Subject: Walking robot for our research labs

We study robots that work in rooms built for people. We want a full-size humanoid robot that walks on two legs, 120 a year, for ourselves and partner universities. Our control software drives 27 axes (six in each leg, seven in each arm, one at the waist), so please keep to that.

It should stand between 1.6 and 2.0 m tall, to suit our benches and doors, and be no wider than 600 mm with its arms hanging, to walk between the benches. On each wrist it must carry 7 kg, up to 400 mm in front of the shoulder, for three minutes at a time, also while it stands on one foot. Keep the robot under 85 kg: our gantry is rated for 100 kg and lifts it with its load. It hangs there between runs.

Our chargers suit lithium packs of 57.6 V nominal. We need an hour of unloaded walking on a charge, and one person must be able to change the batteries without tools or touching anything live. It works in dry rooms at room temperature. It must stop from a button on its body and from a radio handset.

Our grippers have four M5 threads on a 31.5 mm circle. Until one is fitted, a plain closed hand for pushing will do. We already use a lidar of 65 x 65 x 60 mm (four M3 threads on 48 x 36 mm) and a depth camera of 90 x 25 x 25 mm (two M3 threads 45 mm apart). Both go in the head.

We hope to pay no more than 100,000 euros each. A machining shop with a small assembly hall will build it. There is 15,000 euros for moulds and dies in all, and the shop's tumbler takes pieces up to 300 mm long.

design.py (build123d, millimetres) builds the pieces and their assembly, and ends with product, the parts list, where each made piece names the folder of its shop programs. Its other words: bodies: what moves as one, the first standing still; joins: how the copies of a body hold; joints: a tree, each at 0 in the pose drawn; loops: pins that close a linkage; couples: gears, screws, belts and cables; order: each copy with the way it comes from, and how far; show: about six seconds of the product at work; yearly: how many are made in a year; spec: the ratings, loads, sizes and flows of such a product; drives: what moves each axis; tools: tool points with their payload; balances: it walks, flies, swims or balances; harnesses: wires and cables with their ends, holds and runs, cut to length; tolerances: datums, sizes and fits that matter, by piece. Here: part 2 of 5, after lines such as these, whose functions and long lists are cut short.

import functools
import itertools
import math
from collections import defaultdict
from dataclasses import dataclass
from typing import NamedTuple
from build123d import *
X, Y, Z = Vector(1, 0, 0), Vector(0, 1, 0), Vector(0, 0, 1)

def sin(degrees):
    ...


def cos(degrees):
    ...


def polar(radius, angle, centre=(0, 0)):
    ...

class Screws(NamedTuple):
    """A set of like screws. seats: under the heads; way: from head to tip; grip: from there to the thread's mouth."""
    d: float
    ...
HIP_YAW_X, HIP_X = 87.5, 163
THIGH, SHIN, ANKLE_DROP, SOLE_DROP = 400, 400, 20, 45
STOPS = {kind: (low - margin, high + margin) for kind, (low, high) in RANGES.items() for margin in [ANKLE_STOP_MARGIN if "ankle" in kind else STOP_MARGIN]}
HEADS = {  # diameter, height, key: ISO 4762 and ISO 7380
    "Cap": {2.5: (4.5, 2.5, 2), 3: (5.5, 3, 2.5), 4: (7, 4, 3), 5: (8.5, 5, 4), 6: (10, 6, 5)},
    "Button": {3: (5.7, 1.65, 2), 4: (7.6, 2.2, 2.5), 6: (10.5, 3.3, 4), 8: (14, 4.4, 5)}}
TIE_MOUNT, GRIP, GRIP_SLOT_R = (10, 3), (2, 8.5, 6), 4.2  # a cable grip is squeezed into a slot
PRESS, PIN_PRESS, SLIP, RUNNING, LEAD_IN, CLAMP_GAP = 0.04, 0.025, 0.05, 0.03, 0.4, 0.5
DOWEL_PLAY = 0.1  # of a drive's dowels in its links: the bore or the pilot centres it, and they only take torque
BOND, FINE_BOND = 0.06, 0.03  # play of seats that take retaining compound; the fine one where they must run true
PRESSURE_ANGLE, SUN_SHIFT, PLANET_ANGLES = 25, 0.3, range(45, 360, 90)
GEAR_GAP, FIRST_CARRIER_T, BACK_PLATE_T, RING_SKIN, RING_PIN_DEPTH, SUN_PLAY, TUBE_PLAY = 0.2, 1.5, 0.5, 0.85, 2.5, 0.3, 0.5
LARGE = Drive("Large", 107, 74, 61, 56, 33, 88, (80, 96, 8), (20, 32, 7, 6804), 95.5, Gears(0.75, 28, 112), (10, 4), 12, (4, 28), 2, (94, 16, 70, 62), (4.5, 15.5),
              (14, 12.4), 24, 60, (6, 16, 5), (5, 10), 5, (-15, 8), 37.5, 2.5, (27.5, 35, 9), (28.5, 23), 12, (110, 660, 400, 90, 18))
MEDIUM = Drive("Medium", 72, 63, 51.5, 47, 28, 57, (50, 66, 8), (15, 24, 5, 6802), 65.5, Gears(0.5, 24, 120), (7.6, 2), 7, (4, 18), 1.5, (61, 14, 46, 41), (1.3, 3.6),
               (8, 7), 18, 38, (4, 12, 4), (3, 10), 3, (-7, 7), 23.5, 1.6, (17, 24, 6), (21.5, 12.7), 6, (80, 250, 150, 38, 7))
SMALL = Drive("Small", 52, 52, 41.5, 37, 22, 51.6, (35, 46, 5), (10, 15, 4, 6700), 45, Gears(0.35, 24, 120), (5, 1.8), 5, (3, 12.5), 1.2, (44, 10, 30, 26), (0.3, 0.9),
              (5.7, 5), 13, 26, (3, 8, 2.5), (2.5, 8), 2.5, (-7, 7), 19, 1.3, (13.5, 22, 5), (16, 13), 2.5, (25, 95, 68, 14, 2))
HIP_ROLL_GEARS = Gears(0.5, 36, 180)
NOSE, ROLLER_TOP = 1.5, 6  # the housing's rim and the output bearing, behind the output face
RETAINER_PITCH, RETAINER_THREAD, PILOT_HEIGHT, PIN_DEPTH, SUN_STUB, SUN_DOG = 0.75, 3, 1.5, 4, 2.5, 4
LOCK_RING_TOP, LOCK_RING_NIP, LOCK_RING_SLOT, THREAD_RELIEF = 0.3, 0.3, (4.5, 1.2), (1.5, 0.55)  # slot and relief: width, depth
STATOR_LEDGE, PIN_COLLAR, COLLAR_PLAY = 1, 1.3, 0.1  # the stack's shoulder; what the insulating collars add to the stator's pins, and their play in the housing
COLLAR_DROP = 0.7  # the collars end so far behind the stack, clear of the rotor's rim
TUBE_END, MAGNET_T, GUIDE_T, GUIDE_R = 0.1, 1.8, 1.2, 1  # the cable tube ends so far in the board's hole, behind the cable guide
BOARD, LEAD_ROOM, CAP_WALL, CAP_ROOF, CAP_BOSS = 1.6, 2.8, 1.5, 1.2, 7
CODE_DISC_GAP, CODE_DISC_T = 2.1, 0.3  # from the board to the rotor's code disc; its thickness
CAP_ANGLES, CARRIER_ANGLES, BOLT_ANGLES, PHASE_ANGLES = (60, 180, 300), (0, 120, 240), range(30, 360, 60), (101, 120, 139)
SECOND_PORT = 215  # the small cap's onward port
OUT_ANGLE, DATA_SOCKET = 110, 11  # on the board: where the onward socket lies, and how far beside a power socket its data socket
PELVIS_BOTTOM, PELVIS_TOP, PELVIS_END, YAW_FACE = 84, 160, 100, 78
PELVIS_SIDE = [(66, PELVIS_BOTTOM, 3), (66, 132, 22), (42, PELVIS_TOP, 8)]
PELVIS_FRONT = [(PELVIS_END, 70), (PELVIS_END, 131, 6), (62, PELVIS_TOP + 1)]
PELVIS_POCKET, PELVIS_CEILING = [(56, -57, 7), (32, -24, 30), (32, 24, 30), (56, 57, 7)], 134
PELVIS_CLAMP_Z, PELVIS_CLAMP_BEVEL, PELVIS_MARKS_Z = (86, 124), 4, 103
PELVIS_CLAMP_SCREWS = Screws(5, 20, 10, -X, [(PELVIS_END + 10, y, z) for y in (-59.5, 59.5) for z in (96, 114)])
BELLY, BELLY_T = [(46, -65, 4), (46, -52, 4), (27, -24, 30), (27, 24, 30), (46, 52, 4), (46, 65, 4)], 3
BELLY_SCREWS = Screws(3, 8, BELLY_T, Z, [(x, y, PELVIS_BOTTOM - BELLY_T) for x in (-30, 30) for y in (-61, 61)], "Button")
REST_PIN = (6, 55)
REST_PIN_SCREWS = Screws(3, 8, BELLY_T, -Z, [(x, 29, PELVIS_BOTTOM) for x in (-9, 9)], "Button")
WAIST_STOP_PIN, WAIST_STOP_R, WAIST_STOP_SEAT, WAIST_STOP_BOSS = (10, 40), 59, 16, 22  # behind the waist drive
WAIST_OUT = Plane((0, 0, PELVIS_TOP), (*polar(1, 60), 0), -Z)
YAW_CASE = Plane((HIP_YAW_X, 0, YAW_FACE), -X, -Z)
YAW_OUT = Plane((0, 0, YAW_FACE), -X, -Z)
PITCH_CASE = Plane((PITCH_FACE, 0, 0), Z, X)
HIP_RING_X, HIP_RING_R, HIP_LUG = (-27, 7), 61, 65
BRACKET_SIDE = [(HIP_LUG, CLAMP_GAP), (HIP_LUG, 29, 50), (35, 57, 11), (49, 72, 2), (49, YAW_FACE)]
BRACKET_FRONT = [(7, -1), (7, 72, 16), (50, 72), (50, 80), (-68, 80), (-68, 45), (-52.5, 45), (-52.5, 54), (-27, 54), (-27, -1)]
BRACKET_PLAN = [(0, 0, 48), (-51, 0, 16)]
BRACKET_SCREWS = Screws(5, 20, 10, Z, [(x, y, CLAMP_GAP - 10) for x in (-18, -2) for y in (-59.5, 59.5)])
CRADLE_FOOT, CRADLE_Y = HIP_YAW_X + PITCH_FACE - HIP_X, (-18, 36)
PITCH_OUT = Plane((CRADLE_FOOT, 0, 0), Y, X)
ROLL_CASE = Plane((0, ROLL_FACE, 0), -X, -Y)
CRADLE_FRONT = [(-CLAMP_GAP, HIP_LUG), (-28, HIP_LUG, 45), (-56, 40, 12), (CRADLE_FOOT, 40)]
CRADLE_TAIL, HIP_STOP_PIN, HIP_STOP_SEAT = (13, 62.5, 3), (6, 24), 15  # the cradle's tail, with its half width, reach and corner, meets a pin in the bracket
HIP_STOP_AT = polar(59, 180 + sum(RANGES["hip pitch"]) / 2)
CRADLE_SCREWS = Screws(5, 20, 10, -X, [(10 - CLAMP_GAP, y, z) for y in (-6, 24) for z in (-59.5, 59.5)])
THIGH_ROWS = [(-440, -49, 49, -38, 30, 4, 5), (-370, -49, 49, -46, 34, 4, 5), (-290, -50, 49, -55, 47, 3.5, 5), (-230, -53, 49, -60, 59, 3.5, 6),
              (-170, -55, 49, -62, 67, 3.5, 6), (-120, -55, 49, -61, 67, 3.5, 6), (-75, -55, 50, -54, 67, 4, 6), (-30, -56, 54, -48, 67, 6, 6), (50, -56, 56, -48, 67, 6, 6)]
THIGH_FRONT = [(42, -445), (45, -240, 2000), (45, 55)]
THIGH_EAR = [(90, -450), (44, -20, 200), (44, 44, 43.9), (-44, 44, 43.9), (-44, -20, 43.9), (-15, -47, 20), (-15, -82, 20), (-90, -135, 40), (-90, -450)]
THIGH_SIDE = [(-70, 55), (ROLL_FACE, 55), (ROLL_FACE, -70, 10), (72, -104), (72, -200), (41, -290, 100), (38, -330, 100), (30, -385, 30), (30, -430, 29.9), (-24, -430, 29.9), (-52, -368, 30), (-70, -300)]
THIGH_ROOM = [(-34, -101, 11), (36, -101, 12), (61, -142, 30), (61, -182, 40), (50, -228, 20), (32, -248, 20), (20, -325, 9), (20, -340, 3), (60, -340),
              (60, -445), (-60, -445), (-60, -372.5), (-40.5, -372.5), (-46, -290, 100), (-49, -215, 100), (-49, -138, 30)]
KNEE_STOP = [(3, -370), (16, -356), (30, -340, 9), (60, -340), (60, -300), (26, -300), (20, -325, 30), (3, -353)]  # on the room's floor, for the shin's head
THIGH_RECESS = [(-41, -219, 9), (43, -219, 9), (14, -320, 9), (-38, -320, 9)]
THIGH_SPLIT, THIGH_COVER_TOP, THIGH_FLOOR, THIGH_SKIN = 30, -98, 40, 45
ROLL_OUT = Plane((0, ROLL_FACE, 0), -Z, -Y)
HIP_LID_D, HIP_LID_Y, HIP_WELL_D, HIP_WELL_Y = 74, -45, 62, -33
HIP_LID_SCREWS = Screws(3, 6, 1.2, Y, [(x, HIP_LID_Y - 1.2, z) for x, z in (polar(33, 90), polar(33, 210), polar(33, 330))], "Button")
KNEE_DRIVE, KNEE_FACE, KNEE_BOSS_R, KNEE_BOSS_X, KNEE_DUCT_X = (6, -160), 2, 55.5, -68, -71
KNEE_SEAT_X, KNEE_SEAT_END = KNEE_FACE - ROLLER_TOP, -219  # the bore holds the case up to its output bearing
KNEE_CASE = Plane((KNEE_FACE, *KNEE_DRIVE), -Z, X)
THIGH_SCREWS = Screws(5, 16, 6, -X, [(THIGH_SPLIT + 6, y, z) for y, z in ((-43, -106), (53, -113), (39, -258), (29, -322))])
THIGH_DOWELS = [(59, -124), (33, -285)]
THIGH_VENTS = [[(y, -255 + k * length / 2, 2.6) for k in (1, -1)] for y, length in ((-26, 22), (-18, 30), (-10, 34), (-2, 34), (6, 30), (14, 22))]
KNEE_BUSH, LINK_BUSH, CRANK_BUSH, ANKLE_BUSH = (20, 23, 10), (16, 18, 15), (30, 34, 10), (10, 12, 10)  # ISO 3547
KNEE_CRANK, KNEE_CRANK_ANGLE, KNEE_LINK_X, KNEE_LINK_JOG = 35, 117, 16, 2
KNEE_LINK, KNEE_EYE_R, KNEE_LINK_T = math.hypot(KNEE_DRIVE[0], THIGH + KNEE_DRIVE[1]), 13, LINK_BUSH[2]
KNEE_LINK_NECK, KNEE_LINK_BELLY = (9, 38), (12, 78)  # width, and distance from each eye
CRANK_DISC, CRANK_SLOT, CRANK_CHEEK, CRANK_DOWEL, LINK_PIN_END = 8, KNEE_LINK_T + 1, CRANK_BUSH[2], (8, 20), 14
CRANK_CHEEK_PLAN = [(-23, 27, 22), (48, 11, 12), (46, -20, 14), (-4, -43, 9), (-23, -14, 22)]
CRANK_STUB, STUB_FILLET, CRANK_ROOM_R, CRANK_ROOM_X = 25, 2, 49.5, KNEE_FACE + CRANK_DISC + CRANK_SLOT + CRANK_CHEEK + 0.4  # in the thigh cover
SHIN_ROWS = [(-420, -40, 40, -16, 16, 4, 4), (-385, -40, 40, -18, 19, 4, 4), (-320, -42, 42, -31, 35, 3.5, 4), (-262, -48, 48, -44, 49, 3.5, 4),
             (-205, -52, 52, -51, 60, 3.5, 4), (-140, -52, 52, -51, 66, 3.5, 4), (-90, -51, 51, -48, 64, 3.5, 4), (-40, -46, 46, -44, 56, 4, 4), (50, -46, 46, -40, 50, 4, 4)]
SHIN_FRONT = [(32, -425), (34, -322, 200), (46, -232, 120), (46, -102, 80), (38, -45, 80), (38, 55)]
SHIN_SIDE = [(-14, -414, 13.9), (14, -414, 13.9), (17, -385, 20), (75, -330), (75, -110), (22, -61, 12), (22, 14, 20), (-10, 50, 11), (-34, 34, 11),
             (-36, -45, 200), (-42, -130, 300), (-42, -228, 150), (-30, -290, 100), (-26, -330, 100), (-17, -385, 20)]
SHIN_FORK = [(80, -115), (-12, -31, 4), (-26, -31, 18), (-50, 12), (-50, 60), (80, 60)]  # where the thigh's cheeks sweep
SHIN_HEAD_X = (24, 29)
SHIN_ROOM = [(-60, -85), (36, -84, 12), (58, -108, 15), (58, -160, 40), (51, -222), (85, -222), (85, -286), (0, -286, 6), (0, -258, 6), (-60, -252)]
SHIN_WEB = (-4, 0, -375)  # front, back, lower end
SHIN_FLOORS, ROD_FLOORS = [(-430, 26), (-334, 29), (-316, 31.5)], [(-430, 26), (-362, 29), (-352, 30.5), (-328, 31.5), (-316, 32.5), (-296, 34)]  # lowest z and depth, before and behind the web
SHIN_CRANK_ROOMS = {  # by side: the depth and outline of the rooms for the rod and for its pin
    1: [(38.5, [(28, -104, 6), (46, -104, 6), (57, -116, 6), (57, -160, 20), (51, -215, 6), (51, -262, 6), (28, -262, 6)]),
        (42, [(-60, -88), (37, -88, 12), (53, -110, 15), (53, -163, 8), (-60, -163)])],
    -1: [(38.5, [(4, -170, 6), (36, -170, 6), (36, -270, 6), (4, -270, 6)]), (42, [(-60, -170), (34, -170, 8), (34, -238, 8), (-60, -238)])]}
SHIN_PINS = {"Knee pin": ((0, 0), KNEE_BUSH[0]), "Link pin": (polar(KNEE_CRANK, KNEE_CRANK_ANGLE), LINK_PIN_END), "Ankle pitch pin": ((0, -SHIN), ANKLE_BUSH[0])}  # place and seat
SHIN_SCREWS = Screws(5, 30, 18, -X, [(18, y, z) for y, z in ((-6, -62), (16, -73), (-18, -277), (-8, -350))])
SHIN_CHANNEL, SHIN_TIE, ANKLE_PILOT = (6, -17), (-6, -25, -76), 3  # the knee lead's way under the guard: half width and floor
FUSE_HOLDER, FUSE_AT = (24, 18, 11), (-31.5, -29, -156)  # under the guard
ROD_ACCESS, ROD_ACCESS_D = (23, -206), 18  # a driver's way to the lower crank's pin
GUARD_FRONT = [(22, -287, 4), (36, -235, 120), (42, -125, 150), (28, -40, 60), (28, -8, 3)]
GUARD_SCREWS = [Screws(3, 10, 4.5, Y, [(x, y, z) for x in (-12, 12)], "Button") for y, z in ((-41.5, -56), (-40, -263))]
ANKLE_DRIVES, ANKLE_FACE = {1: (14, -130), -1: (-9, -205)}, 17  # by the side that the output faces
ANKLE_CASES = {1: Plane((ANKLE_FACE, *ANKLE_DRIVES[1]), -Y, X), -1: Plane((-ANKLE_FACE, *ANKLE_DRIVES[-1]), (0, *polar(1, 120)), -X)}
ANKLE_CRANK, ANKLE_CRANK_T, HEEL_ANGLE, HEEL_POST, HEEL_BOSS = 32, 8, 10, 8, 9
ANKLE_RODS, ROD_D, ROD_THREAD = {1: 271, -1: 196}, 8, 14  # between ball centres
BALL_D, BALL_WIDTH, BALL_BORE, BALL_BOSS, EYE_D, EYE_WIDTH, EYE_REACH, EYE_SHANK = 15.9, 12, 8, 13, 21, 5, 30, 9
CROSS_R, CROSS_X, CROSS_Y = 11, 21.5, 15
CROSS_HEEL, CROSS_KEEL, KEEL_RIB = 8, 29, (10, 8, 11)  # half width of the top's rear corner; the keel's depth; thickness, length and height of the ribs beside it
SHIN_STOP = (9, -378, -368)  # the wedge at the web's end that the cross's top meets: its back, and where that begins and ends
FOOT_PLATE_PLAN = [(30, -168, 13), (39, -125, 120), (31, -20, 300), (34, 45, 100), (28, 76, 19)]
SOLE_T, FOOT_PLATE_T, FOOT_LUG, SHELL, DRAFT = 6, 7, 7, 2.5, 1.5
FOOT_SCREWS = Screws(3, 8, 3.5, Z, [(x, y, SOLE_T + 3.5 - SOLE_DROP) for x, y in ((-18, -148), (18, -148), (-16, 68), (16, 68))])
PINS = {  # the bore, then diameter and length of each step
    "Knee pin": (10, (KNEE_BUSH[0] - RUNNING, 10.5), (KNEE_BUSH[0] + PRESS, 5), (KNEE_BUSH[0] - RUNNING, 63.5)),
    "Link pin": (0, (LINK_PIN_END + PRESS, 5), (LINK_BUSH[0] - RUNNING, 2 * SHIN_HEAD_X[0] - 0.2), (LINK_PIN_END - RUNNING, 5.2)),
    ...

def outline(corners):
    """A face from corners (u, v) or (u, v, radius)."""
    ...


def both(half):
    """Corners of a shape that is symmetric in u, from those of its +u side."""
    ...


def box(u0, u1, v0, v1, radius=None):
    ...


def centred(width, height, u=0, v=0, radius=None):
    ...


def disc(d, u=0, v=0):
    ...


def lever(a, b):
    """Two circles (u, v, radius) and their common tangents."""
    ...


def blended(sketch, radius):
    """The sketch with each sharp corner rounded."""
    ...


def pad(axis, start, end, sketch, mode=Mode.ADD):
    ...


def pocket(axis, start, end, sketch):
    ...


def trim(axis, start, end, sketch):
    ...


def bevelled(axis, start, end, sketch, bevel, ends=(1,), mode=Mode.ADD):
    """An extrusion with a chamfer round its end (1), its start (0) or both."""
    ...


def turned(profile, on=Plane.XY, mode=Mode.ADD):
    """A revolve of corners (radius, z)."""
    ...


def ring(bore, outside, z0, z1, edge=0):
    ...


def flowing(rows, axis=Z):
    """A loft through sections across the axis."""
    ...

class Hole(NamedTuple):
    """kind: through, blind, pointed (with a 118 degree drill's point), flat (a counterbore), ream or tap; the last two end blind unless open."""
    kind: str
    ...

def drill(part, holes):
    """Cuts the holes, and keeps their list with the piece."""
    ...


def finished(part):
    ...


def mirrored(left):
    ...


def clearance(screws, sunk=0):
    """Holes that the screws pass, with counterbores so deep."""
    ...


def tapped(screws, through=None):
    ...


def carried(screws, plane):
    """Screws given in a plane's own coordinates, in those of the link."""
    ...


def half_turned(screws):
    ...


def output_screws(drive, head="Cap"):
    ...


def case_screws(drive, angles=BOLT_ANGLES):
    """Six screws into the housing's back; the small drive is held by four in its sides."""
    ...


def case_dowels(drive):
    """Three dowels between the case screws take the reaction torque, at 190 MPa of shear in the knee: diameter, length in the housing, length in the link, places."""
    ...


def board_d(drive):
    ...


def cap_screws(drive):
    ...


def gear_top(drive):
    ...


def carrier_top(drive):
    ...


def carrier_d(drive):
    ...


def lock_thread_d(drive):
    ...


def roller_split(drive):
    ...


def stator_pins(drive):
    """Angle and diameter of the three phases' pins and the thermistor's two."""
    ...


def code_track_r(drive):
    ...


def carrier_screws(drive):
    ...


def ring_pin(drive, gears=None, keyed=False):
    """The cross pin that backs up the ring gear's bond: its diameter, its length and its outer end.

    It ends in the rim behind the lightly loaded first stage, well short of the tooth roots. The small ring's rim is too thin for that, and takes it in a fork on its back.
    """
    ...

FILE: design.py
def key_seat(drive, plane, gears=None):
    """In a clamp: the hole for the end of a longer cross pin, which places the drive and keeps it from creeping round."""
    d, _, at = ring_pin(drive, gears, keyed=True)
    return [Hole("flat", plane.from_local_coords(at + X * 6), -plane.x_dir, d + DOWEL_PLAY, 6.3)]


def dowel_length(drive):
    return 10 if drive is LARGE else 6


def output_seat(drive, plane, sunk, way=0):
    """In a link: the pilot's recess, screw holes, dowel hole and the cable's way, so long."""
    holes = [Hole("flat", plane.origin, plane.z_dir, drive.pilot, PILOT_HEIGHT + 0.3),
             Hole("blind", plane.from_local_coords((-drive.bolt_circle / 2, 0, 0)), plane.z_dir, drive.dowel + DOWEL_PLAY, dowel_length(drive) / 2)]
    if way:
        holes.append(Hole("through", plane.origin, plane.z_dir, drive.pilot - 4, way))
    return holes + clearance(carried(output_screws(drive), plane), sunk)


def case_seat(drive, plane, sunk, angles=BOLT_ANGLES):
    holes = [hole for screws in case_screws(drive, angles) for hole in clearance(carried(screws, plane), sunk)]
    d, _, outside, places = case_dowels(drive)
    holes += [Hole("pointed", plane.from_local_coords(p), -plane.z_dir, d + DOWEL_PLAY, outside + 0.5) for p in places]
    return [h._replace(depth=h.depth + 0.5) if drive is SMALL and h.kind == "through" else h for h in holes]


def lobed(drive, d):
    """A round room with the three bosses of the cap's screws standing in from its wall."""
    room = disc(d)
    for angle, seat in zip(CAP_ANGLES, cap_screws(drive).seats):
        room -= lever((*seat[:2], CAP_BOSS / 2), (*polar(d, angle), CAP_BOSS / 2))
    return blended(room, 2.2)


# ================================================================ pieces of a drive
def housing_profile(drive):
    """As turned; the room round the bearing hub is milled."""
    r, seat, thread, hub_top = drive.d / 2, drive.roller[1] / 2, drive.roller[1] / 2 + 1, 2 * drive.ball[2] - drive.floor
    stator, gear, ball, lip = (drive.motor[0] + BOND) / 2, (drive.ring_d + BOND) / 2, (drive.ball[1] + FINE_BOND) / 2, drive.ball[1] / 2 - 0.8
    return [(r - LEAD_IN, -NOSE), (r, -NOSE - LEAD_IN), (r, LEAD_IN - drive.shoulder), (r - LEAD_IN, -drive.shoulder), (lip, -drive.shoulder),
            (lip, -drive.floor), (ball, -drive.floor), (ball, hub_top - LEAD_IN), (ball + LEAD_IN, hub_top), (stator, hub_top), (stator, -drive.gear_end),
            (gear, -drive.gear_end), (gear, gear_top(drive) - 0.3), (seat, gear_top(drive) - 0.3), (seat, -ROLLER_TOP - LEAD_IN), (seat + LEAD_IN, -ROLLER_TOP),
            (thread + 0.2, -ROLLER_TOP), (thread + 0.2, -NOSE - RETAINER_THREAD), (thread, -NOSE - RETAINER_THREAD), (thread, -NOSE)]


@functools.cache
def make_drive_housing(drive):
    pin_d, _, pin_at = ring_pin(drive)
    wall, (dowel_d, dowel_depth, _, dowels) = drive.shoulder - drive.floor, case_dowels(drive)
    with BuildPart() as part:
        turned(housing_profile(drive))
        for floor, d in ((stack_z(drive)[0], drive.motor[0] + BOND), (-drive.floor, drive.motor[0] - 2 * STATOR_LEDGE)):
            pocket(Z, floor, -drive.gear_end - 1, disc(d) - disc(drive.ball[1] + 4))
        pocket(Z, -drive.shoulder, LEAD_ROOM - drive.shoulder, lobed(drive, board_d(drive) - 2))
        drill(part, tapped(cap_screws(drive), wall))
        drill(part, [Hole("through", (*polar(drive.phase_r, a), -drive.shoulder), Z, round(d + PIN_COLLAR + COLLAR_PLAY, 1), wall) for a, d in stator_pins(drive)])
        drill(part, [Hole("ream", (-drive.d / 2 - 0.7, 0, pin_at.Z), X, pin_d, 9, True), *[Hole("ream", p, Z, dowel_d, dowel_depth) for p in dowels]])
        for screws in case_screws(drive):
            drill(part, tapped(screws, 5 if drive is SMALL else None))
    return finished(part)


def retainer_profile(drive):
    thread, bore, land = drive.roller[1] / 2 + 1, drive.roller[0] / 2 + 2.5, roller_split(drive) / 2
    return [(bore, -NOSE), (thread - LEAD_IN, -NOSE), (thread, -NOSE - LEAD_IN), (thread, -NOSE - RETAINER_THREAD), (thread - 1.2, -NOSE - RETAINER_THREAD - 0.6),
            (thread - 1.2, -ROLLER_TOP), (land, -ROLLER_TOP), (bore, 0.5 - ROLLER_TOP)]


@functools.cache
def make_retainer(drive):
    """A threaded ring that clamps the output bearing and the ring gear, and forms a gap seal round the lock ring."""
    with BuildPart() as part:
        turned(retainer_profile(drive))
        drill(part, [Hole("blind", (*polar((drive.roller[0] + drive.roller[1]) / 4 + 1.5, a), -NOSE), -Z, 1.5 if drive is SMALL else 3, 2) for a in (0, 90, 180, 270)])
    return finished(part)


def flange_profile(drive):
    """The bearing goes on from the front, against a lip. Its seat ends short of its face, so that the lock ring bears on the inner ring alone."""
    hub, pilot, seat, bore = (drive.roller[0] - FINE_BOND) / 2, (drive.pilot - 0.1) / 2, (drive.tube[0] + FINE_BOND) / 2, drive.tube[1] / 2
    thread, lip, recess = lock_thread_d(drive) / 2, drive.roller[0] / 2 + 2, carrier_d(drive) / 2 + GEAR_GAP
    step, back, web, (width, depth) = -ROLLER_TOP - LOCK_RING_NIP, gear_top(drive) - drive.lip, carrier_top(drive) + GEAR_GAP, THREAD_RELIEF
    return [(pilot - 2, PILOT_HEIGHT), (pilot - LEAD_IN, PILOT_HEIGHT), (pilot, PILOT_HEIGHT - LEAD_IN), (pilot, 0), (thread - LEAD_IN, 0), (thread, -LEAD_IN),
            (thread, step + width), (thread - depth, step + width), (thread - depth, step), (hub - LEAD_IN, step), (hub, step - LEAD_IN),
            (hub, gear_top(drive)), (lip, gear_top(drive)), (lip, back), (recess + LEAD_IN, back), (recess, back + LEAD_IN), (recess, web),
            (seat + LEAD_IN, web), (seat, web + LEAD_IN), (seat, -4), (bore, -4), (bore, -3)]


@functools.cache
def make_output_flange(drive):
    screws = carrier_screws(drive)
    with BuildPart() as part:
        turned(flange_profile(drive))
        drill(part, tapped(output_screws(drive), -carrier_top(drive)))
        drill(part, clearance(screws, screws.d + 0.5))
        drill(part, [Hole("flat", (*p[:2], carrier_top(drive)), Z, drive.planet_pin + SLIP, PIN_DEPTH) for p in screws.seats])
        drill(part, [Hole("ream", (-drive.bolt_circle / 2, 0, 0), -Z, drive.dowel, dowel_length(drive) / 2 + 0.5)])
    return finished(part)


def lock_ring_profile(drive):
    thread, r = lock_thread_d(drive) / 2, drive.roller[0] / 2 + 2
    return [(thread, -LOCK_RING_TOP), (r - LEAD_IN, -LOCK_RING_TOP), (r, -LOCK_RING_TOP - LEAD_IN), (r, -ROLLER_TOP), (thread, -ROLLER_TOP)]


@functools.cache
def make_lock_ring(drive):
    """A slotted nut that clamps the output bearing's inner ring on the flange. It stays below the face that the link is bolted to."""
    width, depth = LOCK_RING_SLOT
    with BuildPart() as part:
        turned(lock_ring_profile(drive))
        for angle in CARRIER_ANGLES:
            pocket(Z, -LOCK_RING_TOP - depth, 0, Rot(0, 0, angle) * centred(drive.d, width))
    return finished(part)


def sun_stub_d(drive):
    return drive.tube[0] + (2.5 if drive is SMALL else 3)


def rotor_hub_profile(drive):
    """As turned; the bell is hollowed on the mill."""
    top, bell, shaft, bore = -drive.gear_end - 0.5, (drive.motor[3] - BOND) / 2, (drive.ball[0] - FINE_BOND) / 2, (drive.tube[0] + TUBE_PLAY) / 2
    end, bell_end = CODE_DISC_GAP - drive.shoulder, stack_z(drive)[0]
    return [(sun_stub_d(drive) / 2, top), (bell + 1, top), (bell + 1, stack_z(drive)[1]), (bell, stack_z(drive)[1]), (bell, bell_end + LEAD_IN), (bell - LEAD_IN, bell_end),
            (shaft, bell_end), (shaft, end + 0.3), (shaft - 0.3, end), (bore, end), (bore, top - SUN_STUB), (sun_stub_d(drive) / 2, top - SUN_STUB)]


def stack_z(drive):
    middle = -(drive.gear_end + drive.floor) / 2
    return middle - drive.motor[1] / 2, middle + drive.motor[1] / 2


def sun_dogs(drive, play=0):
    reach = sun_stub_d(drive) / 2 + 1
    return lever((-reach, 0, (SUN_DOG - play) / 2), (reach, 0, (SUN_DOG - play) / 2))


@functools.cache
def make_rotor_hub(drive):
    top, inside = -drive.gear_end - 0.5, drive.motor[3] - 3
    with BuildPart() as part:
        turned(rotor_hub_profile(drive))
        pocket(Z, -drive.floor, 2 * drive.ball[2] - drive.floor, disc(inside) - disc(drive.ball[0] - FINE_BOND))
        pocket(Z, -drive.floor, top - 3.5, disc(inside) - disc(drive.ball[0] + 2))
        pocket(Z, top - SUN_STUB, top, sun_dogs(drive))
    return finished(part)


def tube_profile(drive):
    r, bore, end = drive.tube[0] / 2, drive.tube[1] / 2, -drive.shoulder - TUBE_END
    edge = (r - bore) / 4
    return [(bore + edge, -4), (r - edge, -4), (r, -4.5), (r, end + edge), (r - edge, end), (bore + 2 * edge, end), (bore, end + 0.6), (bore, -4.2)]


@functools.cache
def make_cable_tube(drive):
    with BuildPart() as part:
        turned(tube_profile(drive))
    return finished(part)


@functools.cache
def make_drive_cap(drive, passage=0):
    """passage: a hole in the middle, where the legs' cables go through the waist."""
    inside, lid = drive.cap_d - 2 * CAP_WALL, [(*polar(drive.cap_d * 0.42, a), 6) for a in CARRIER_ANGLES]
    with BuildPart() as part:
        bevelled(Z, -drive.shoulder, -drive.length, disc(drive.cap_d), 1)
        pocket(Z, -drive.shoulder, -drive.shoulder - BOARD, disc(inside))
        pocket(Z, -drive.shoulder, CAP_ROOF - drive.length, lobed(drive, inside))
        pocket(Z, -drive.shoulder, CAP_ROOF - drive.length, box(0, drive.d, *drive.port))
        if drive is SMALL:
            pocket(Z, -drive.shoulder, CAP_ROOF - drive.length, Rot(0, 0, SECOND_PORT) * box(0, drive.d, -4.5, 4.5))
            pocket(Z, -drive.shoulder, -drive.length, box(drive.mouths[0], drive.d, *drive.port, 2.2))  # lets a finger reach the plug
        if passage:
            drill(part, [Hole("through", (0, 0, -drive.length), Z, passage, CAP_ROOF)])
        elif drive is LARGE:
            pad(Z, -drive.length - 1, -drive.length, outline(lid))
        drill(part, clearance(cap_screws(drive), drive.length - drive.shoulder - 6.5))
    return finished(part)


def board_hole_d(drive):
    return drive.tube[0] + 5


def guide_profile(drive):
    bore, r, top = drive.tube[1] / 2 - 0.2, board_hole_d(drive) / 2 - 0.05, -drive.shoulder - BOARD
    return [(bore, top, GUIDE_R), (r, top), (r, top + GUIDE_T), (bore, top + GUIDE_T)]


@functools.cache
def make_cable_guide(drive):
    """A rounded mouth, flush in the board and narrower than the cable tube: the wires bend over it, and not over the rim that turns."""
    with BuildPart() as part:
        turned(guide_profile(drive))
    return finished(part)


@functools.cache
def make_driver_board(drive):
    with BuildPart() as part:
        pad(Z, 0, BOARD, disc(board_d(drive)) - disc(board_hole_d(drive)))
        drill(part, [Hole("through", (*seat[:2], 0), Z, 2.7, BOARD) for seat in cap_screws(drive).seats])
        drill(part, [Hole("through", (*polar(drive.phase_r, -a), 0), Z, d + 0.2, BOARD) for a, d in stator_pins(drive)])
        if drive is MEDIUM:  # the pegs of its Nano-Fit sockets
            sockets = (drive.mouths[0] - 3.2, 0), (drive.mouths[1] + 3.2, OUT_ANGLE)
            drill(part, [Hole("through", (*polar(3.75, a + side, polar(r, a)), 0), Z, 1.7, BOARD) for r, a in sockets for side in (90, -90)])
    return finished(part)


@functools.cache
def make_gap_pad(drive):
    """Leads the transistors' heat from the board into the housing."""
    row, length, width = drive.bridge
    with BuildPart() as part:
        pad(Z, -drive.shoulder, LEAD_ROOM - drive.shoulder, Rot(0, 0, PHASE_ANGLES[1]) * box(row - width / 2, row + width / 2, -length / 2, length / 2, 1))
    return finished(part)


@functools.cache
def make_stator(drive):
    """The stack stands on the housing's shoulder. Moulded collars insulate the pins, and clock them in the housing's holes while the bond cures."""
    low, high = stack_z(drive)
    r, bore, back, front = drive.motor[0] / 2, drive.motor[2] / 2 + 0.5, 0.5 - drive.floor, -drive.gear_end - 0.5
    collar_top = low - COLLAR_DROP
    with BuildPart() as part:
        turned([(bore, low), (bore + 0.5, low), (bore + 0.5, back, 1), (r - 1.5, back, 1), (r - 1.5, low), (r, low),
                (r, high), (r - 1.5, high), (r - 1.5, front, 1), (bore + 0.5, front, 1), (bore + 0.5, high), (bore, high)])
        for angle, d in stator_pins(drive):
            pad(Z, -drive.shoulder - BOARD - 0.5, collar_top, disc(d, *polar(drive.phase_r, angle)))
            bevelled(Z, collar_top, LEAD_ROOM - drive.shoulder, disc(d + PIN_COLLAR, *polar(drive.phase_r, angle)), LEAD_IN)
    return finished(part)


@functools.cache
def make_ring(bore, outside, z0, z1):
    """A bearing ring, bush, washer or magnet ring."""
    with BuildPart() as part:
        ring(bore, outside, z0, z1, 0.2 * (z1 - z0 >= 4 and outside - bore > 2))
    return finished(part)


def make_rotor(drive):
    return make_ring(drive.motor[3], drive.motor[2], *stack_z(drive))


def make_roller_outer(drive):
    return make_ring(roller_split(drive) - 0.6, drive.roller[1], gear_top(drive), -ROLLER_TOP)


def make_roller_inner(drive):
    return make_ring(drive.roller[0], roller_split(drive) - 0.7, gear_top(drive), -ROLLER_TOP)


def make_ball_outer(drive):
    bore, outside, width, _ = drive.ball
    return make_ring(bore + (outside - bore) / 2, outside, 0, width)


def make_ball_inner(drive):
    bore, outside, width, _ = drive.ball
    return make_ring(bore, bore + (outside - bore) / 2 - 0.1, 0, width)


@functools.cache
def make_code_disc(drive):
    """The rotor is read by light, so that the output's ring is the only magnet near the board. The disc's hub keeps the rotor in its bearings."""
    bore, hub, rim, face = (drive.ball[0] + FINE_BOND) / 2, (drive.ball[0] + drive.ball[1]) / 4 - 0.15, code_track_r(drive) + 2, CODE_DISC_GAP - drive.shoulder
    with BuildPart() as part:
        turned([(bore, face), (rim, face), (rim, face + CODE_DISC_T), (hub, face + CODE_DISC_T), (hub, -drive.floor), (bore, -drive.floor)])
    return finished(part)


def make_output_magnet(drive):
    return make_ring(drive.tube[0] + BOND, board_hole_d(drive) - 1, -drive.shoulder - TUBE_END, MAGNET_T - drive.shoulder - TUBE_END)


@functools.cache
def make_ring_gear(drive, gears):
    """Teeth are not drawn. The back plate keeps the grease from the motor, and passes over the sun's tips."""
    pin_d, pin_long, pin_at = ring_pin(drive, gears)
    r, bore, seal, back = drive.ring_d / 2, gears.ring_d / 2, gears.sun_tips_d / 2 + 0.3, -drive.gear_end
    with BuildPart() as part:
        turned([(bore, gear_top(drive)), (r, gear_top(drive)), (r, back + 0.3), (r - 0.3, back), (seal, back), (seal, back + BACK_PLATE_T), (bore, back + BACK_PLATE_T)])
        pocket(Z, gear_top(drive) - drive.lip - GEAR_GAP, 0, disc(roller_split(drive)))  # it bears on the bearing's outer ring only
        if drive is SMALL:
            lug = disc(drive.motor[0] - 0.2) - disc(-2 * (pin_at.X + pin_long))
            for way in (1, -1):
                pad(Z, stack_z(drive)[1] + 0.2, back, lug & box(-r, 0, way * (pin_d + SLIP) / 2, way * 5))
        else:
            drill(part, [Hole("blind", pin_at, X, pin_d + SLIP, pin_long)])
    return finished(part)


def stages_z(drive):
    """Where the planets of the output stage and of the first stage begin and end."""
    top = gear_top(drive) - drive.lip - GEAR_GAP
    below = top - drive.faces[0] - FIRST_CARRIER_T - 2 * GEAR_GAP
    return (top - drive.faces[0], top), (below - drive.faces[1], below)


@functools.cache
def make_planet_carrier(drive, gears):
    """Both carriers as one, with their planets at the pitch circles. It passes only torque to the flange, by three pins."""
    top, (output, first_stage) = carrier_top(drive), stages_z(drive)
    with BuildPart() as part:
        ring(gears.sun_tips_d + 0.6, carrier_d(drive), top - drive.carrier[0], top)
        ring(gears.sun_tips_d + 0.6, carrier_d(drive), first_stage[1] + GEAR_GAP, output[0] - GEAR_GAP)
        for place in [polar((gears.ring_d + gears.sun_d) / 4, a) for a in PLANET_ANGLES]:
            pad(Z, first_stage[0], top, disc(drive.planet_pin, *place))
            for stage in (output, first_stage):
                pad(Z, *stage, disc((gears.ring_d - gears.sun_d) / 2 - 0.3, *place))
        for seat in carrier_screws(drive).seats:
            pad(Z, top, top + PIN_DEPTH, disc(drive.planet_pin, *seat[:2]))
        drill(part, tapped(carrier_screws(drive), PIN_DEPTH + drive.carrier[0]))
    return finished(part)


@functools.cache
def make_sun_gear(drive, gears):
    hub_top, ((_, top), (bottom, _)) = -drive.gear_end - 0.5, stages_z(drive)
    with BuildPart() as part:
        pad(Z, bottom, top, disc(gears.sun_d))
        pad(Z, hub_top - SUN_STUB, bottom, disc(sun_stub_d(drive) - FINE_BOND))
        pad(Z, hub_top - SUN_STUB, hub_top, sun_dogs(drive, SLIP))
        pocket(Z, -drive.floor, 0, disc(drive.tube[0] + SUN_PLAY))
    return finished(part)


# ================================================================ standard parts
@functools.cache
def make_screw(head, d, length):
    head_d, height, key = HEADS[head][d]
    crown = [(head_d / 2, height - d / 10), (head_d / 2 - d / 10, height)] if head == "Cap" else [(head_d / 2, height * 0.2), (head_d * 0.4, height * 0.7), (key * 0.65, height)]
    with BuildPart() as part:
        turned([(0, -length), (d * 0.38, -length), (d / 2, d * 0.12 - length), (d / 2, 0), (head_d / 2, 0), *crown, (0, height)])
        pocket(Z, height * 0.45, height, hexagon(key))
    return finished(part)


def hexagon(flats):
    return outline([polar(flats / 2 / cos(30), a) for a in range(0, 360, 60)])


def oversize(d):
    """A pin, cup or ring that is pressed into a reamed hole of this size."""
    return d + (PRESS if d >= 10 else PIN_PRESS)


@functools.cache
def make_dowel(d, length):
    with BuildPart() as part:
        bevelled(Z, 0, length, disc(oversize(d)), 0.3, (0, 1))
    return finished(part)


@functools.cache
def make_tie_mount():
    half, height = TIE_MOUNT[0] / 2, TIE_MOUNT[1]
    with BuildPart() as part:
        pad(Z, 0, height, box(-half, half, -half, half, 1))
        pocket(Y, -half, half, box(-1.5, 1.5, 0.8, height - 0.9))
    return finished(part)


@functools.cache
def make_fuse_holder():
    length, width, height = FUSE_HOLDER
    with BuildPart() as part:
        bevelled(Z, 0, height, box(-length / 2, length / 2, -width / 2, width / 2, 1.5), 0.6)
    return finished(part)


@functools.cache
def make_nut(d, flats, height, collar=0):
    """collar: the height of a nylon insert."""
    with BuildPart() as part:
        pad(Z, 0, height, hexagon(flats))
        if collar:
            turned([(d / 2, height), (flats / 2 - 0.5, height), (flats * 0.4, height + collar), (d / 2, height + collar)])
        drill(part, [Hole("tap", (0, 0, 0), Z, d, height, True)])
    return finished(part)


# ================================================================ pelvis and hips
def hull(radius, lug, start):
    """A ring's outside on the +u side, running out straight into a lug at each end."""
    corner = (start + 10, lug)
    touch = math.degrees(math.atan2(lug, corner[0]) - math.acos(radius / math.hypot(*corner)))
    upper = [polar(radius, touch), corner, (start, lug)]
    corners = [*upper, *[(u, -v) for u, v in reversed(upper)]]
    return Face(Wire([Edge.make_three_point_arc(corners[-1], (radius, 0), corners[0]), *[Edge.make_line(a, b) for a, b in zip(corners, corners[1:])]]))


@functools.cache
def make_pelvis():
    front = -PELVIS_SIDE[0][0]
    with BuildPart() as part:
        pad(X, -PELVIS_END - 1, PELVIS_END + 1, outline(both(PELVIS_SIDE)))
        trim(Y, -70, 70, outline(both(PELVIS_FRONT)))
        pad(X, -WAIST_STOP_BOSS / 2, WAIST_STOP_BOSS / 2, box(0, -front, PELVIS_MARKS_Z, PELVIS_TOP))
        for side in (1, -1):
            pocket(Z, PELVIS_BOTTOM, PELVIS_TOP, disc(LARGE.d + SLIP, side * HIP_YAW_X))
            pocket(Y, front, front + 4, lever((side * 69, PELVIS_MARKS_Z, 3.5), (side * 75, PELVIS_MARKS_Z, 3.5)))
        pocket(Z, PELVIS_BOTTOM, PELVIS_CEILING, outline(both(PELVIS_POCKET)))
        pocket(Z, PELVIS_CEILING + 4, PELVIS_TOP, box(-40, 40, -8, 8))  # cable way
        drill(part, output_seat(LARGE, WAIST_OUT, PELVIS_TOP - PELVIS_CEILING) + [Hole("ream", (0, WAIST_STOP_R, PELVIS_TOP), -Z, WAIST_STOP_PIN[0], WAIST_STOP_SEAT)])
        drill(part, tapped(PELVIS_CLAMP_SCREWS) + tapped(half_turned(PELVIS_CLAMP_SCREWS)) + tapped(BELLY_SCREWS))
        drill(part, [Hole("blind", (x, front, PELVIS_MARKS_Z + z), Y, 3.3, 5) for x in (-60, 0, 60) for z in (-7.5, 7.5)])
        drill(part, [Hole("blind", (0, front, PELVIS_MARKS_Z), Y, 6, 5)])
    return finished(part)


@functools.cache
def make_pelvis_clamp():
    with BuildPart() as part:
        bevelled(Z, *PELVIS_CLAMP_Z, Pos(HIP_YAW_X, 0) * hull(HIP_RING_R, PELVIS_SIDE[0][0], PELVIS_END + CLAMP_GAP - HIP_YAW_X), PELVIS_CLAMP_BEVEL, (0, 1))
        pocket(Z, *PELVIS_CLAMP_Z, disc(LARGE.d, HIP_YAW_X))
        drill(part, clearance(PELVIS_CLAMP_SCREWS, 25) + key_seat(LARGE, YAW_CASE))
    return finished(part)


@functools.cache
def make_belly_plate():
    with BuildPart() as part:
        pad(Z, PELVIS_BOTTOM - BELLY_T, PELVIS_BOTTOM, outline(both(BELLY)))
        drill(part, clearance(BELLY_SCREWS) + clearance(REST_PIN_SCREWS))
    return finished(part)


def rest_pin_profile():
    r, length = REST_PIN[0] / 2, REST_PIN[1]
    return [(0, 0), (r, 0), (r, 1 - length), (r - 1, -length), (0, -length)]


@functools.cache
def make_rest_pin():
    with BuildPart() as part:
        turned(rest_pin_profile())
        drill(part, tapped(REST_PIN_SCREWS._replace(seats=[(0, 0, BELLY_T)])))
    return finished(part)

@functools.cache
def make_hip_bracket():
    with BuildPart() as part:
        pad(X, -70, 52, outline(both(BRACKET_SIDE)))
        trim(Y, -70, 70, outline(BRACKET_FRONT))
        trim(Z, 0, 80, blended(lever(*BRACKET_PLAN) + box(HIP_RING_X[0] - 1, HIP_RING_X[1] + 1, -90, 90), 11))
        pocket(X, -52.5, 60, disc(LARGE.d))
        pocket(Z, 40, 72, lever((-57, 0, 7), (0, 0, 7)))  # cable way
        seat = [h._replace(kind="flat") if h.kind == "blind" else h for h in output_seat(LARGE, YAW_OUT, 35, 30)]  # a drill's point would break through under the dowel
        drill(part, seat + tapped(BRACKET_SCREWS))
        drill(part, [Hole("ream", (HIP_RING_X[1], k * HIP_STOP_AT[0], HIP_STOP_AT[1]), -X, HIP_STOP_PIN[0], HIP_STOP_SEAT) for k in (1, -1)])  # one for each side's stop pin
    return finished(part)


@functools.cache
def make_hip_bracket_cap():
    with BuildPart() as part:
        bevelled(X, *HIP_RING_X, Rot(0, 0, -90) * hull(HIP_RING_R, HIP_LUG, CLAMP_GAP), 1.5, (0, 1))
        pocket(X, *HIP_RING_X, disc(LARGE.d))
        drill(part, clearance(BRACKET_SCREWS, 25) + key_seat(LARGE, PITCH_CASE))
    return finished(part)


@functools.cache
def make_hip_cradle():
    with BuildPart() as part:
        pad(Y, *CRADLE_Y, outline([*CRADLE_FRONT, *[(c[0], -c[1], *c[2:]) for c in reversed(CRADLE_FRONT)]]))
        pad(X, CRADLE_FOOT, CRADLE_FOOT + 5, Rot(0, 0, -90) * outline(both([(22, -39.5, 30), (37, CRADLE_Y[0], 4.5), (40, CRADLE_Y[0]), (40, 10)])))
        pad(X, CRADLE_FOOT, -LARGE.d / 2 - 0.5, Rot(0, 0, -90) * outline(both([(19, 20), (19, CRADLE_Y[1]), (CRADLE_TAIL[0], CRADLE_Y[1], 5), CRADLE_TAIL])))
        pocket(Y, *CRADLE_Y, disc(LARGE.d))
        pocket(X, CRADLE_FOOT + 2.5, -40, lever((0, 0, 7), (45, 0, 7)))  # cable way
        drill(part, output_seat(LARGE, PITCH_OUT, 25, 14) + tapped(CRADLE_SCREWS))
    return finished(part)


@functools.cache
def make_hip_cradle_cap():
    with BuildPart() as part:
        bevelled(Y, *CRADLE_Y, hull(HIP_RING_R - 1, HIP_LUG, CLAMP_GAP), 2, (0, 1))
        pocket(Y, *CRADLE_Y, disc(LARGE.d))
        drill(part, clearance(CRADLE_SCREWS, 25) + key_seat(LARGE, ROLL_CASE, HIP_ROLL_GEARS))
    return finished(part)


# ================================================================ thigh and knee
@functools.cache
def thigh_form():
    with BuildPart() as form:
        add(flowing(THIGH_ROWS))
        trim(Y, -80, 80, outline(both(THIGH_FRONT)))
        bevelled(Y, 80, -66, outline(THIGH_EAR), 24, mode=Mode.INTERSECT)
        trim(X, -60, 60, outline(THIGH_SIDE))
    return form.part


def knee_bearing_seat(side):
    pocket(X, side * THIGH_SPLIT, side * (THIGH_SPLIT + KNEE_BUSH[2]), disc(KNEE_BUSH[1], 0, -THIGH))


@functools.cache
def make_left_thigh():
    y, z = KNEE_DRIVE
    shoulder_x, well = KNEE_FACE - LARGE.shoulder, disc(HIP_WELL_D - 6)
    with BuildPart() as part:
        add(thigh_form())
        pocket(X, THIGH_SPLIT, 60, box(-80, 80, -450, THIGH_COVER_TOP))
        bevelled(X, 1 - THIGH_SKIN, KNEE_BOSS_X, blended(disc(2 * KNEE_BOSS_R, y, z) + box(y - 19, y + 19, z - 73, z), 6.5), 1)
        pad(X, KNEE_BOSS_X, KNEE_DUCT_X, box(y - 17, y + 17, z - 71, z - 30, 5))
        pocket(X, KNEE_SEAT_X, THIGH_SPLIT, outline(THIGH_ROOM))
        pocket(X, -THIGH_FLOOR, KNEE_SEAT_X, blended(outline(THIGH_ROOM) & box(-80, 80, -280, KNEE_SEAT_END), 9))
        pocket(X, -THIGH_SPLIT, KNEE_SEAT_X, outline(THIGH_ROOM) & box(-80, 80, -450, -270))
        pad(X, -THIGH_SPLIT, 1 - SHIN_HEAD_X[0], (outline(KNEE_STOP) & outline(THIGH_ROOM)) - Pos(0, -THIGH) * Rot(0, 0, STOPS["knee"][0]) * outline(SHIN_SIDE))
        pocket(X, shoulder_x, KNEE_SEAT_X, disc(LARGE.d + 2 * SLIP, y, z))
        pocket(X, KNEE_DUCT_X, 0, disc(LARGE.cap_d + 0.6, y, z))
        pocket(X, KNEE_DUCT_X + 2, KNEE_SEAT_X, box(y - 11, y + 11, z - 68, z, 8.5))  # cable way
        for vent in THIGH_VENTS:
            pocket(X, -50, 0, lever(*vent))
        knee_bearing_seat(-1)
        pocket(Y, -60, HIP_LID_Y, disc(HIP_LID_D + 0.6))
        pocket(Y, -60, HIP_WELL_Y, well)
        drill(part, output_seat(LARGE, ROLL_OUT, 20, 12) + tapped(HIP_LID_SCREWS) + tapped(THIGH_SCREWS) + case_seat(LARGE, KNEE_CASE, 8))
        drill(part, [Hole("ream", (THIGH_SPLIT, *p), -X, 5, 5.5) for p in THIGH_DOWELS])
        drill(part, [Hole("through", (12, -27.5, -105.5), Vector(-0.14, -0.14, 1).normalized(), 12, 84)])  # cable way down the neck
    return finished(part)


@functools.cache
def make_right_thigh():
    return mirrored(make_left_thigh())


@functools.cache
def make_left_thigh_cover():
    """Carries the outer knee bush and the crank's outer journal, so it takes the knee link's pull between them."""
    with BuildPart() as part:
        add(thigh_form())
        trim(X, THIGH_SPLIT, 60, box(-80, 80, -450, THIGH_COVER_TOP))
        pocket(X, THIGH_SPLIT, THIGH_FLOOR, outline(THIGH_RECESS))
        pocket(X, THIGH_SPLIT, CRANK_ROOM_X, disc(2 * CRANK_ROOM_R, *KNEE_DRIVE) - disc(CRANK_STUB, *KNEE_DRIVE))
        fillet([edge for edge in part.edges().filter_by(GeomType.CIRCLE) if abs(edge.radius - CRANK_STUB / 2) + abs(edge.arc_center.X - CRANK_ROOM_X) < 0.01], STUB_FILLET)
        knee_bearing_seat(1)
        drill(part, clearance(THIGH_SCREWS, 10) + [Hole("blind", (THIGH_SPLIT, *p), X, 5 + SLIP, 5) for p in THIGH_DOWELS])
    return finished(part)


@functools.cache
def make_right_thigh_cover():
    return mirrored(make_left_thigh_cover())


@functools.cache
def make_hip_lid():
    with BuildPart() as part:
        bevelled(Y, HIP_LID_Y, HIP_LID_Y - 3, disc(HIP_LID_D), 0.6)
        drill(part, clearance(HIP_LID_SCREWS, 3))
    return finished(part)


def crank_screws():
    """Two of the output screws are long, and hold the cheek too."""
    short = output_screws(LARGE, "Button")
    low, top = CRANK_DISC - 3.5, CRANK_DISC + CRANK_SLOT + CRANK_CHEEK - 4
    return short._replace(grip=low, seats=[(*p[:2], low) for p in short.seats[:4]]), Screws(6, 40, top, -Z, [(*p[:2], top) for p in short.seats[4:]], "Button")


def crank_post():
    return lever(*[(*p[:2], 6.2) for p in crank_screws()[1].seats])


def crank_dowel_at():
    """On top of the post, between the long screws: the dowel takes the cheek's share of the link's force."""
    return Vector(*polar(LARGE.bolt_circle / 2 * cos(30), 300), CRANK_DISC + CRANK_SLOT)


@functools.cache
def make_left_knee_crank():
    short, long = crank_screws()
    with BuildPart() as part:
        pad(Z, 0, CRANK_DISC, lever((0, 0, 39), (KNEE_CRANK, 0, KNEE_EYE_R)))
        pad(Z, CRANK_DISC, CRANK_DISC + CRANK_SLOT, crank_post() - disc(2 * KNEE_EYE_R + 0.8, KNEE_CRANK))
        drill(part, output_seat(LARGE, Plane.XY, 0)[:2] + clearance(short, CRANK_DISC - short.grip) + clearance(long))
        drill(part, [Hole("ream", (KNEE_CRANK, 0, CRANK_DISC), -Z, LINK_PIN_END, CRANK_DISC, True), Hole("ream", crank_dowel_at(), -Z, CRANK_DOWEL[0], CRANK_DOWEL[1] - CRANK_CHEEK + 0.5)])
    return finished(part)


@functools.cache
def make_right_knee_crank():
    return mirrored(make_left_knee_crank())


@functools.cache
def make_left_crank_cheek():
    low = CRANK_DISC + CRANK_SLOT
    with BuildPart() as part:
        pad(Z, low, low + CRANK_CHEEK, outline(CRANK_CHEEK_PLAN))
        pocket(Z, low, low + CRANK_CHEEK, disc(CRANK_BUSH[1]))
        drill(part, clearance(crank_screws()[1], 4))
        drill(part, [Hole("ream", at + Z * CRANK_CHEEK, -Z, d, CRANK_CHEEK, True) for at, d in ((Vector(KNEE_CRANK, 0, low), LINK_PIN_END), (crank_dowel_at(), CRANK_DOWEL[0]))])
    return finished(part)


@functools.cache
def make_right_crank_cheek():
    return mirrored(make_left_crank_cheek())


@functools.cache
def make_knee_link():
    half, jog, top = KNEE_LINK_T / 2, KNEE_LINK_JOG, KNEE_LINK
    flank = [(KNEE_LINK_NECK[0] / 2, 0), *[(width / 2, z, 100) for width, z in (KNEE_LINK_NECK, KNEE_LINK_BELLY)]]
    shank = outline(both([*flank, *[(y, top - z, *radius) for y, z, *radius in reversed(flank)]]))
    with BuildPart() as part:
        pad(X, -half, half + jog, blended(disc(2 * KNEE_EYE_R) + shank + disc(2 * KNEE_EYE_R, 0, top), 11))
        trim(Y, -20, 20, outline([(-half, -20), (half, -20), (half, 90, 100), (half + jog, top - 80, 100), (half + jog, top + 20), (jog - half, top + 20), (jog - half, top - 80, 100), (-half, 90, 100)]))
        drill(part, [Hole("ream", (x + half, 0, z), -X, LINK_BUSH[1], KNEE_LINK_T, True) for x, z in ((0, 0), (jog, top))])
    return finished(part)


def pin_steps(name):
    """Diameter, start and end of each step."""
    steps = PINS[name][1:]
    return [(d, end - length, end) for (d, length), end in zip(steps, itertools.accumulate(length for _, length in steps))]


def pin_length(name):
    return pin_steps(name)[-1][2]


def pin_profile(name):
    bore, length = PINS[name][0] / 2, pin_length(name)
    mouth = [(bore + STUB_FILLET - 0.2, 0), (bore, STUB_FILLET - 0.2)] if name == "Crank journal" else [(bore, 0)]  # the journal clears its stub's fillet
    (low, _), *shoulders, (high, _) = [(d / 2, z) for d, start, end in pin_steps(name) for z in (start, end)]
    return [(bore, length), (high - LEAD_IN, length), (high, length - LEAD_IN), *reversed(shoulders), (low, LEAD_IN), (low - LEAD_IN, 0), *mouth]


@functools.cache
def make_pin(name):
    with BuildPart() as part:
        turned(pin_profile(name))
    return finished(part)


def spacer_profile(pin, d):
    """A sleeve on a pin of the knee, from the shin's cheek to the knee link."""
    length, bore, r = SHIN_HEAD_X[0] + KNEE_LINK_X - KNEE_LINK_T / 2 - 0.5, pin / 2 + 0.1, d / 2
    return [(bore + LEAD_IN, length), (r - LEAD_IN, length), (r, length - LEAD_IN), (r, LEAD_IN), (r - LEAD_IN, 0), (bore + LEAD_IN, 0), (bore, LEAD_IN), (bore, length - LEAD_IN)]


@functools.cache
def make_spacer(pin, d):
    with BuildPart() as part:
        turned(spacer_profile(pin, d))
    return finished(part)


# ================================================================ shin, ankle and foot
@functools.cache
def shin_form():
    return flowing(SHIN_ROWS)


def shin_stop():
    """A wedge whose two faces lie on the cross's top at the ends of the ankle's pitch; and the pin's boss, which runs up to it."""
    (back, low, high), (up, down) = SHIN_STOP, STOPS["ankle pitch"]
    plan = outline([(SHIN_WEB[0], -SHIN), (back, -SHIN), (back, low, 3), (SHIN_WEB[1], high, 6), (SHIN_WEB[1], high + 5), (SHIN_WEB[0], high + 5)])
    wedge, boss = plan - [Pos(0, -SHIN) * Rot(0, 0, angle) * box(-40, 40, -40, CROSS_R) for angle in (up, down)], (plan + disc(26, 0, -SHIN)).face()
    return wedge, boss.fillet_2d(5.5, [corner for corner in boss.vertices() if 1 - SHIN < corner.Y < low - 5])


@functools.cache
def make_shin_half(side):
    """The half on the +x or -x side. It carries the ankle drive whose output faces the other way.

    The three pin seats are reamed in line through both halves, screwed together; the two then stay a pair.
    """
    case, (_, boss_y, boss_z), (wedge, pin_boss) = ANKLE_CASES[-side], SHIN_SCREWS.seats[-1], shin_stop()
    with BuildPart() as part:
        add(shin_form())
        trim(Y, -80, 80, outline(both(SHIN_FRONT)))
        trim(X, 0, side * 60, outline(SHIN_SIDE))
        pocket(X, side * SHIN_HEAD_X[1], side * 60, outline(SHIN_FORK))
        pocket(X, 0, side * SHIN_HEAD_X[0], box(-60, 60, -48, 60))
        pocket(X, 0, side * (MEDIUM.shoulder - ANKLE_FACE - ANKLE_PILOT), outline(SHIN_ROOM))
        pocket(case, -MEDIUM.shoulder, 0, disc(MEDIUM.d + SLIP))
        pocket(X, 0, side * SHIN_FLOORS[0][1], box(-60, 60, -440, SHIN_WEB[2]))
        for lowest, depth in SHIN_FLOORS:
            pocket(X, 0, side * depth, box(-60, SHIN_WEB[0], lowest, -292, 6))
        for lowest, depth in ROD_FLOORS:
            pocket(X, 0, side * depth, box(SHIN_WEB[1], 70, lowest, -270, 6))
        pocket(X, 0, side * ROD_FLOORS[1][1], box(13.5, 70, -430, -360))  # for the rod's nut, with the toes up and the foot rolled
        for depth, corners in SHIN_CRANK_ROOMS[side]:
            pocket(X, 0, side * depth, outline(corners))
        pad(X, side * (CROSS_X + 0.5), side * 27, pin_boss)
        pad(X, 0, side * SHIN_FLOORS[0][1], wedge)
        pad(X, 0, side * SHIN_FLOORS[1][1], outline([(SHIN_WEB[1], boss_z + 20), (SHIN_WEB[0], boss_z + 20), (SHIN_WEB[0], boss_z + 8, 5.5), (boss_y - 6, boss_z + 5, 5.5),
                                                    (boss_y - 6, boss_z - 5, 5.5), (SHIN_WEB[0], boss_z - 8, 5.5), (SHIN_WEB[0], boss_z - 20), (SHIN_WEB[1], boss_z - 20)]))
        pocket(case, -70, -MEDIUM.shoulder, disc(MEDIUM.cap_d + 0.6))
        pocket(case, -MEDIUM.shoulder - 7.5, ANKLE_PILOT - MEDIUM.shoulder, box(0, 65, -7, 7))  # cable way
        pocket(X, 0, side * SHIN_CHANNEL[0], box(-60, SHIN_CHANNEL[1], -90, -40))
        if side < 0:
            pocket(X, 0, -60, disc(ROD_ACCESS_D, *ROD_ACCESS))
        drill(part, case_seat(MEDIUM, case, 9) + (clearance(SHIN_SCREWS, 28) if side > 0 else tapped(SHIN_SCREWS)))
        drill(part, [h._replace(at=h.at - Y, depth=h.depth + 1) for screws in GUARD_SCREWS for h in tapped(screws) if h.at.X * side > 0])
        drill(part, [Hole("ream", (side * 20, *at), X * side, d, 15, True) for at, d in SHIN_PINS.values()])
    return finished(part)


@functools.cache
def make_shin_guard():
    with BuildPart() as part:
        add(shin_form())
        trim(Y, -70, -20, outline(both(GUARD_FRONT)))
        pocket(X, -60, 60, outline(SHIN_SIDE))
        pocket(X, -60, 60, disc(MEDIUM.d + 1, *ANKLE_DRIVES[-1]))
        drill(part, [hole for screws in GUARD_SCREWS for hole in clearance(screws._replace(grip=7), 6)])
    return finished(part)


@functools.cache
def make_ankle_crank():
    """Low, with button heads: the rod sweeps across it."""
    with BuildPart() as part:
        pad(Z, 0, MEDIUM.bolt[2] + 0.5, lever((0, 0, 25), (ANKLE_CRANK, 0, 8.5)))
        pad(Z, 0, ANKLE_CRANK_T - 1.5, lever((0, 0, 14), (ANKLE_CRANK, 0, 8.5)))
        pad(Z, 0, ANKLE_CRANK_T, disc(BALL_BOSS, ANKLE_CRANK))
        drill(part, output_seat(MEDIUM, Plane.XY, 0)[:2] + clearance(output_screws(MEDIUM, "Button"), 3))
        drill(part, [Hole("tap", (ANKLE_CRANK, 0, ANKLE_CRANK_T), -Z, BALL_BORE, ANKLE_CRANK_T, True)])
    return finished(part)


def ankle_rod_profile(side):
    """From the middle; each end is threaded M6 behind a relief."""
    end = ANKLE_RODS[side] / 2 - EYE_REACH + 9
    half = [(0, end), (2.4, end), (3, end - 0.6), (3, end - ROD_THREAD), (2.3, end - ROD_THREAD), (2.3, end - ROD_THREAD - 2), (ROD_D / 2, end - ROD_THREAD - 2)]
    return [*half, *[(r, -z) for r, z in reversed(half)]]


@functools.cache
def make_ankle_rod(side):
    with BuildPart() as part:
        turned(ankle_rod_profile(side))
    return finished(part)


@functools.cache
def make_rod_end():
    """The eye lies across X; the shank points along +z."""
    with BuildPart() as part:
        pad(X, -EYE_WIDTH / 2, EYE_WIDTH / 2, disc(EYE_D))
        turned([(0, 9), (EYE_WIDTH / 2 - 0.2, 9), (EYE_SHANK / 2, 15), (EYE_SHANK / 2, EYE_REACH), (0, EYE_REACH)])
        Sphere(BALL_D / 2 + 0.03, rotation=(0, 90, 0), mode=Mode.SUBTRACT)
        drill(part, [Hole("tap", (0, 0, EYE_REACH), -Z, 6, 12, True)])
    return finished(part)


@functools.cache
def make_rod_ball():
    with BuildPart() as part:
        Sphere(BALL_D / 2)
        Cylinder(BALL_D, BALL_WIDTH, mode=Mode.INTERSECT)
        Cylinder(BALL_BORE / 2 + 0.02, BALL_WIDTH, mode=Mode.SUBTRACT)
    return finished(part)


@functools.cache
def make_ankle_cross():
    """The corners of its top stop the pitch, the rear one narrow to pass between the rods; its keel stops the roll."""
    low, roll = -ANKLE_DROP - CROSS_KEEL, STOPS["ankle roll"][1]
    keel = [((CROSS_R - CROSS_KEEL * sin(roll)) / cos(roll), low, 1), (CROSS_R, -ANKLE_DROP - CROSS_R * sin(roll / 2) / cos(roll / 2), CROSS_R)]
    with BuildPart() as part:
        pad(X, -CROSS_X, CROSS_X, outline([(CROSS_Y, low - 1), (CROSS_Y, -10, 4), (CROSS_R, -3, 7), (CROSS_R, CROSS_R, CROSS_R - 0.1), (-CROSS_Y, CROSS_R), (-CROSS_Y, low - 1)]))
        pad(X, -CROSS_HEEL, CROSS_HEEL, box(0, CROSS_Y, -ANKLE_DROP, CROSS_R))
        trim(Y, -20, 20, outline(both([*keel, (CROSS_R, -CROSS_R, 6.5), (CROSS_X + 1, -CROSS_R), (CROSS_X + 1, 20)])))
        drill(part, [Hole("ream", (CROSS_X, 0, 0), -X, ANKLE_BUSH[1], 2 * CROSS_X, True), Hole("ream", (0, CROSS_Y, -ANKLE_DROP), -Y, ANKLE_BUSH[1], 2 * CROSS_Y, True)])
    return finished(part)


def heel_pin():
    """y and z in the foot."""
    return polar(ANKLE_CRANK, HEEL_ANGLE, (0, ANKLE_DROP))


@functools.cache
def make_foot_plate():
    top, inner = SOLE_T + FOOT_PLATE_T - SOLE_DROP, CROSS_Y + 0.5
    y, z = heel_pin()
    with BuildPart() as part:
        pad(Z, SOLE_T - SOLE_DROP, top, outline(both(FOOT_PLATE_PLAN)))
        pad(X, -HEEL_POST, HEEL_POST, outline([(-inner, top), (-inner, 9), (-inner - FOOT_LUG, 9, 3), (-inner - FOOT_LUG, -10), (-60, -10), (-60, -20), (-105, -20), (-105, top)]))
        pad(X, -HEEL_POST, HEEL_POST, outline([(inner, top), (y + 8, top), (y + 8, z + 8, 7.9), (y - 7, z + 8, 7.9), (inner, 8, 5)]))
        pad(X, -HEEL_BOSS, HEEL_BOSS, disc(BALL_BOSS, y, z))
        for side in (1, -1):
            pad(Z, top, top + KEEL_RIB[2], centred(*KEEL_RIB[:2], side * (CROSS_R + KEEL_RIB[0] / 2)))
        drill(part, clearance(FOOT_SCREWS, 3.5) + [Hole("tap", (HEEL_BOSS, y, z), -X, BALL_BORE, 2 * HEEL_BOSS, True)])
        drill(part, [Hole("ream", (0, y + 8, 0), -Y, ANKLE_BUSH[0], y + 8 + inner + FOOT_LUG, True)])
    return finished(part)
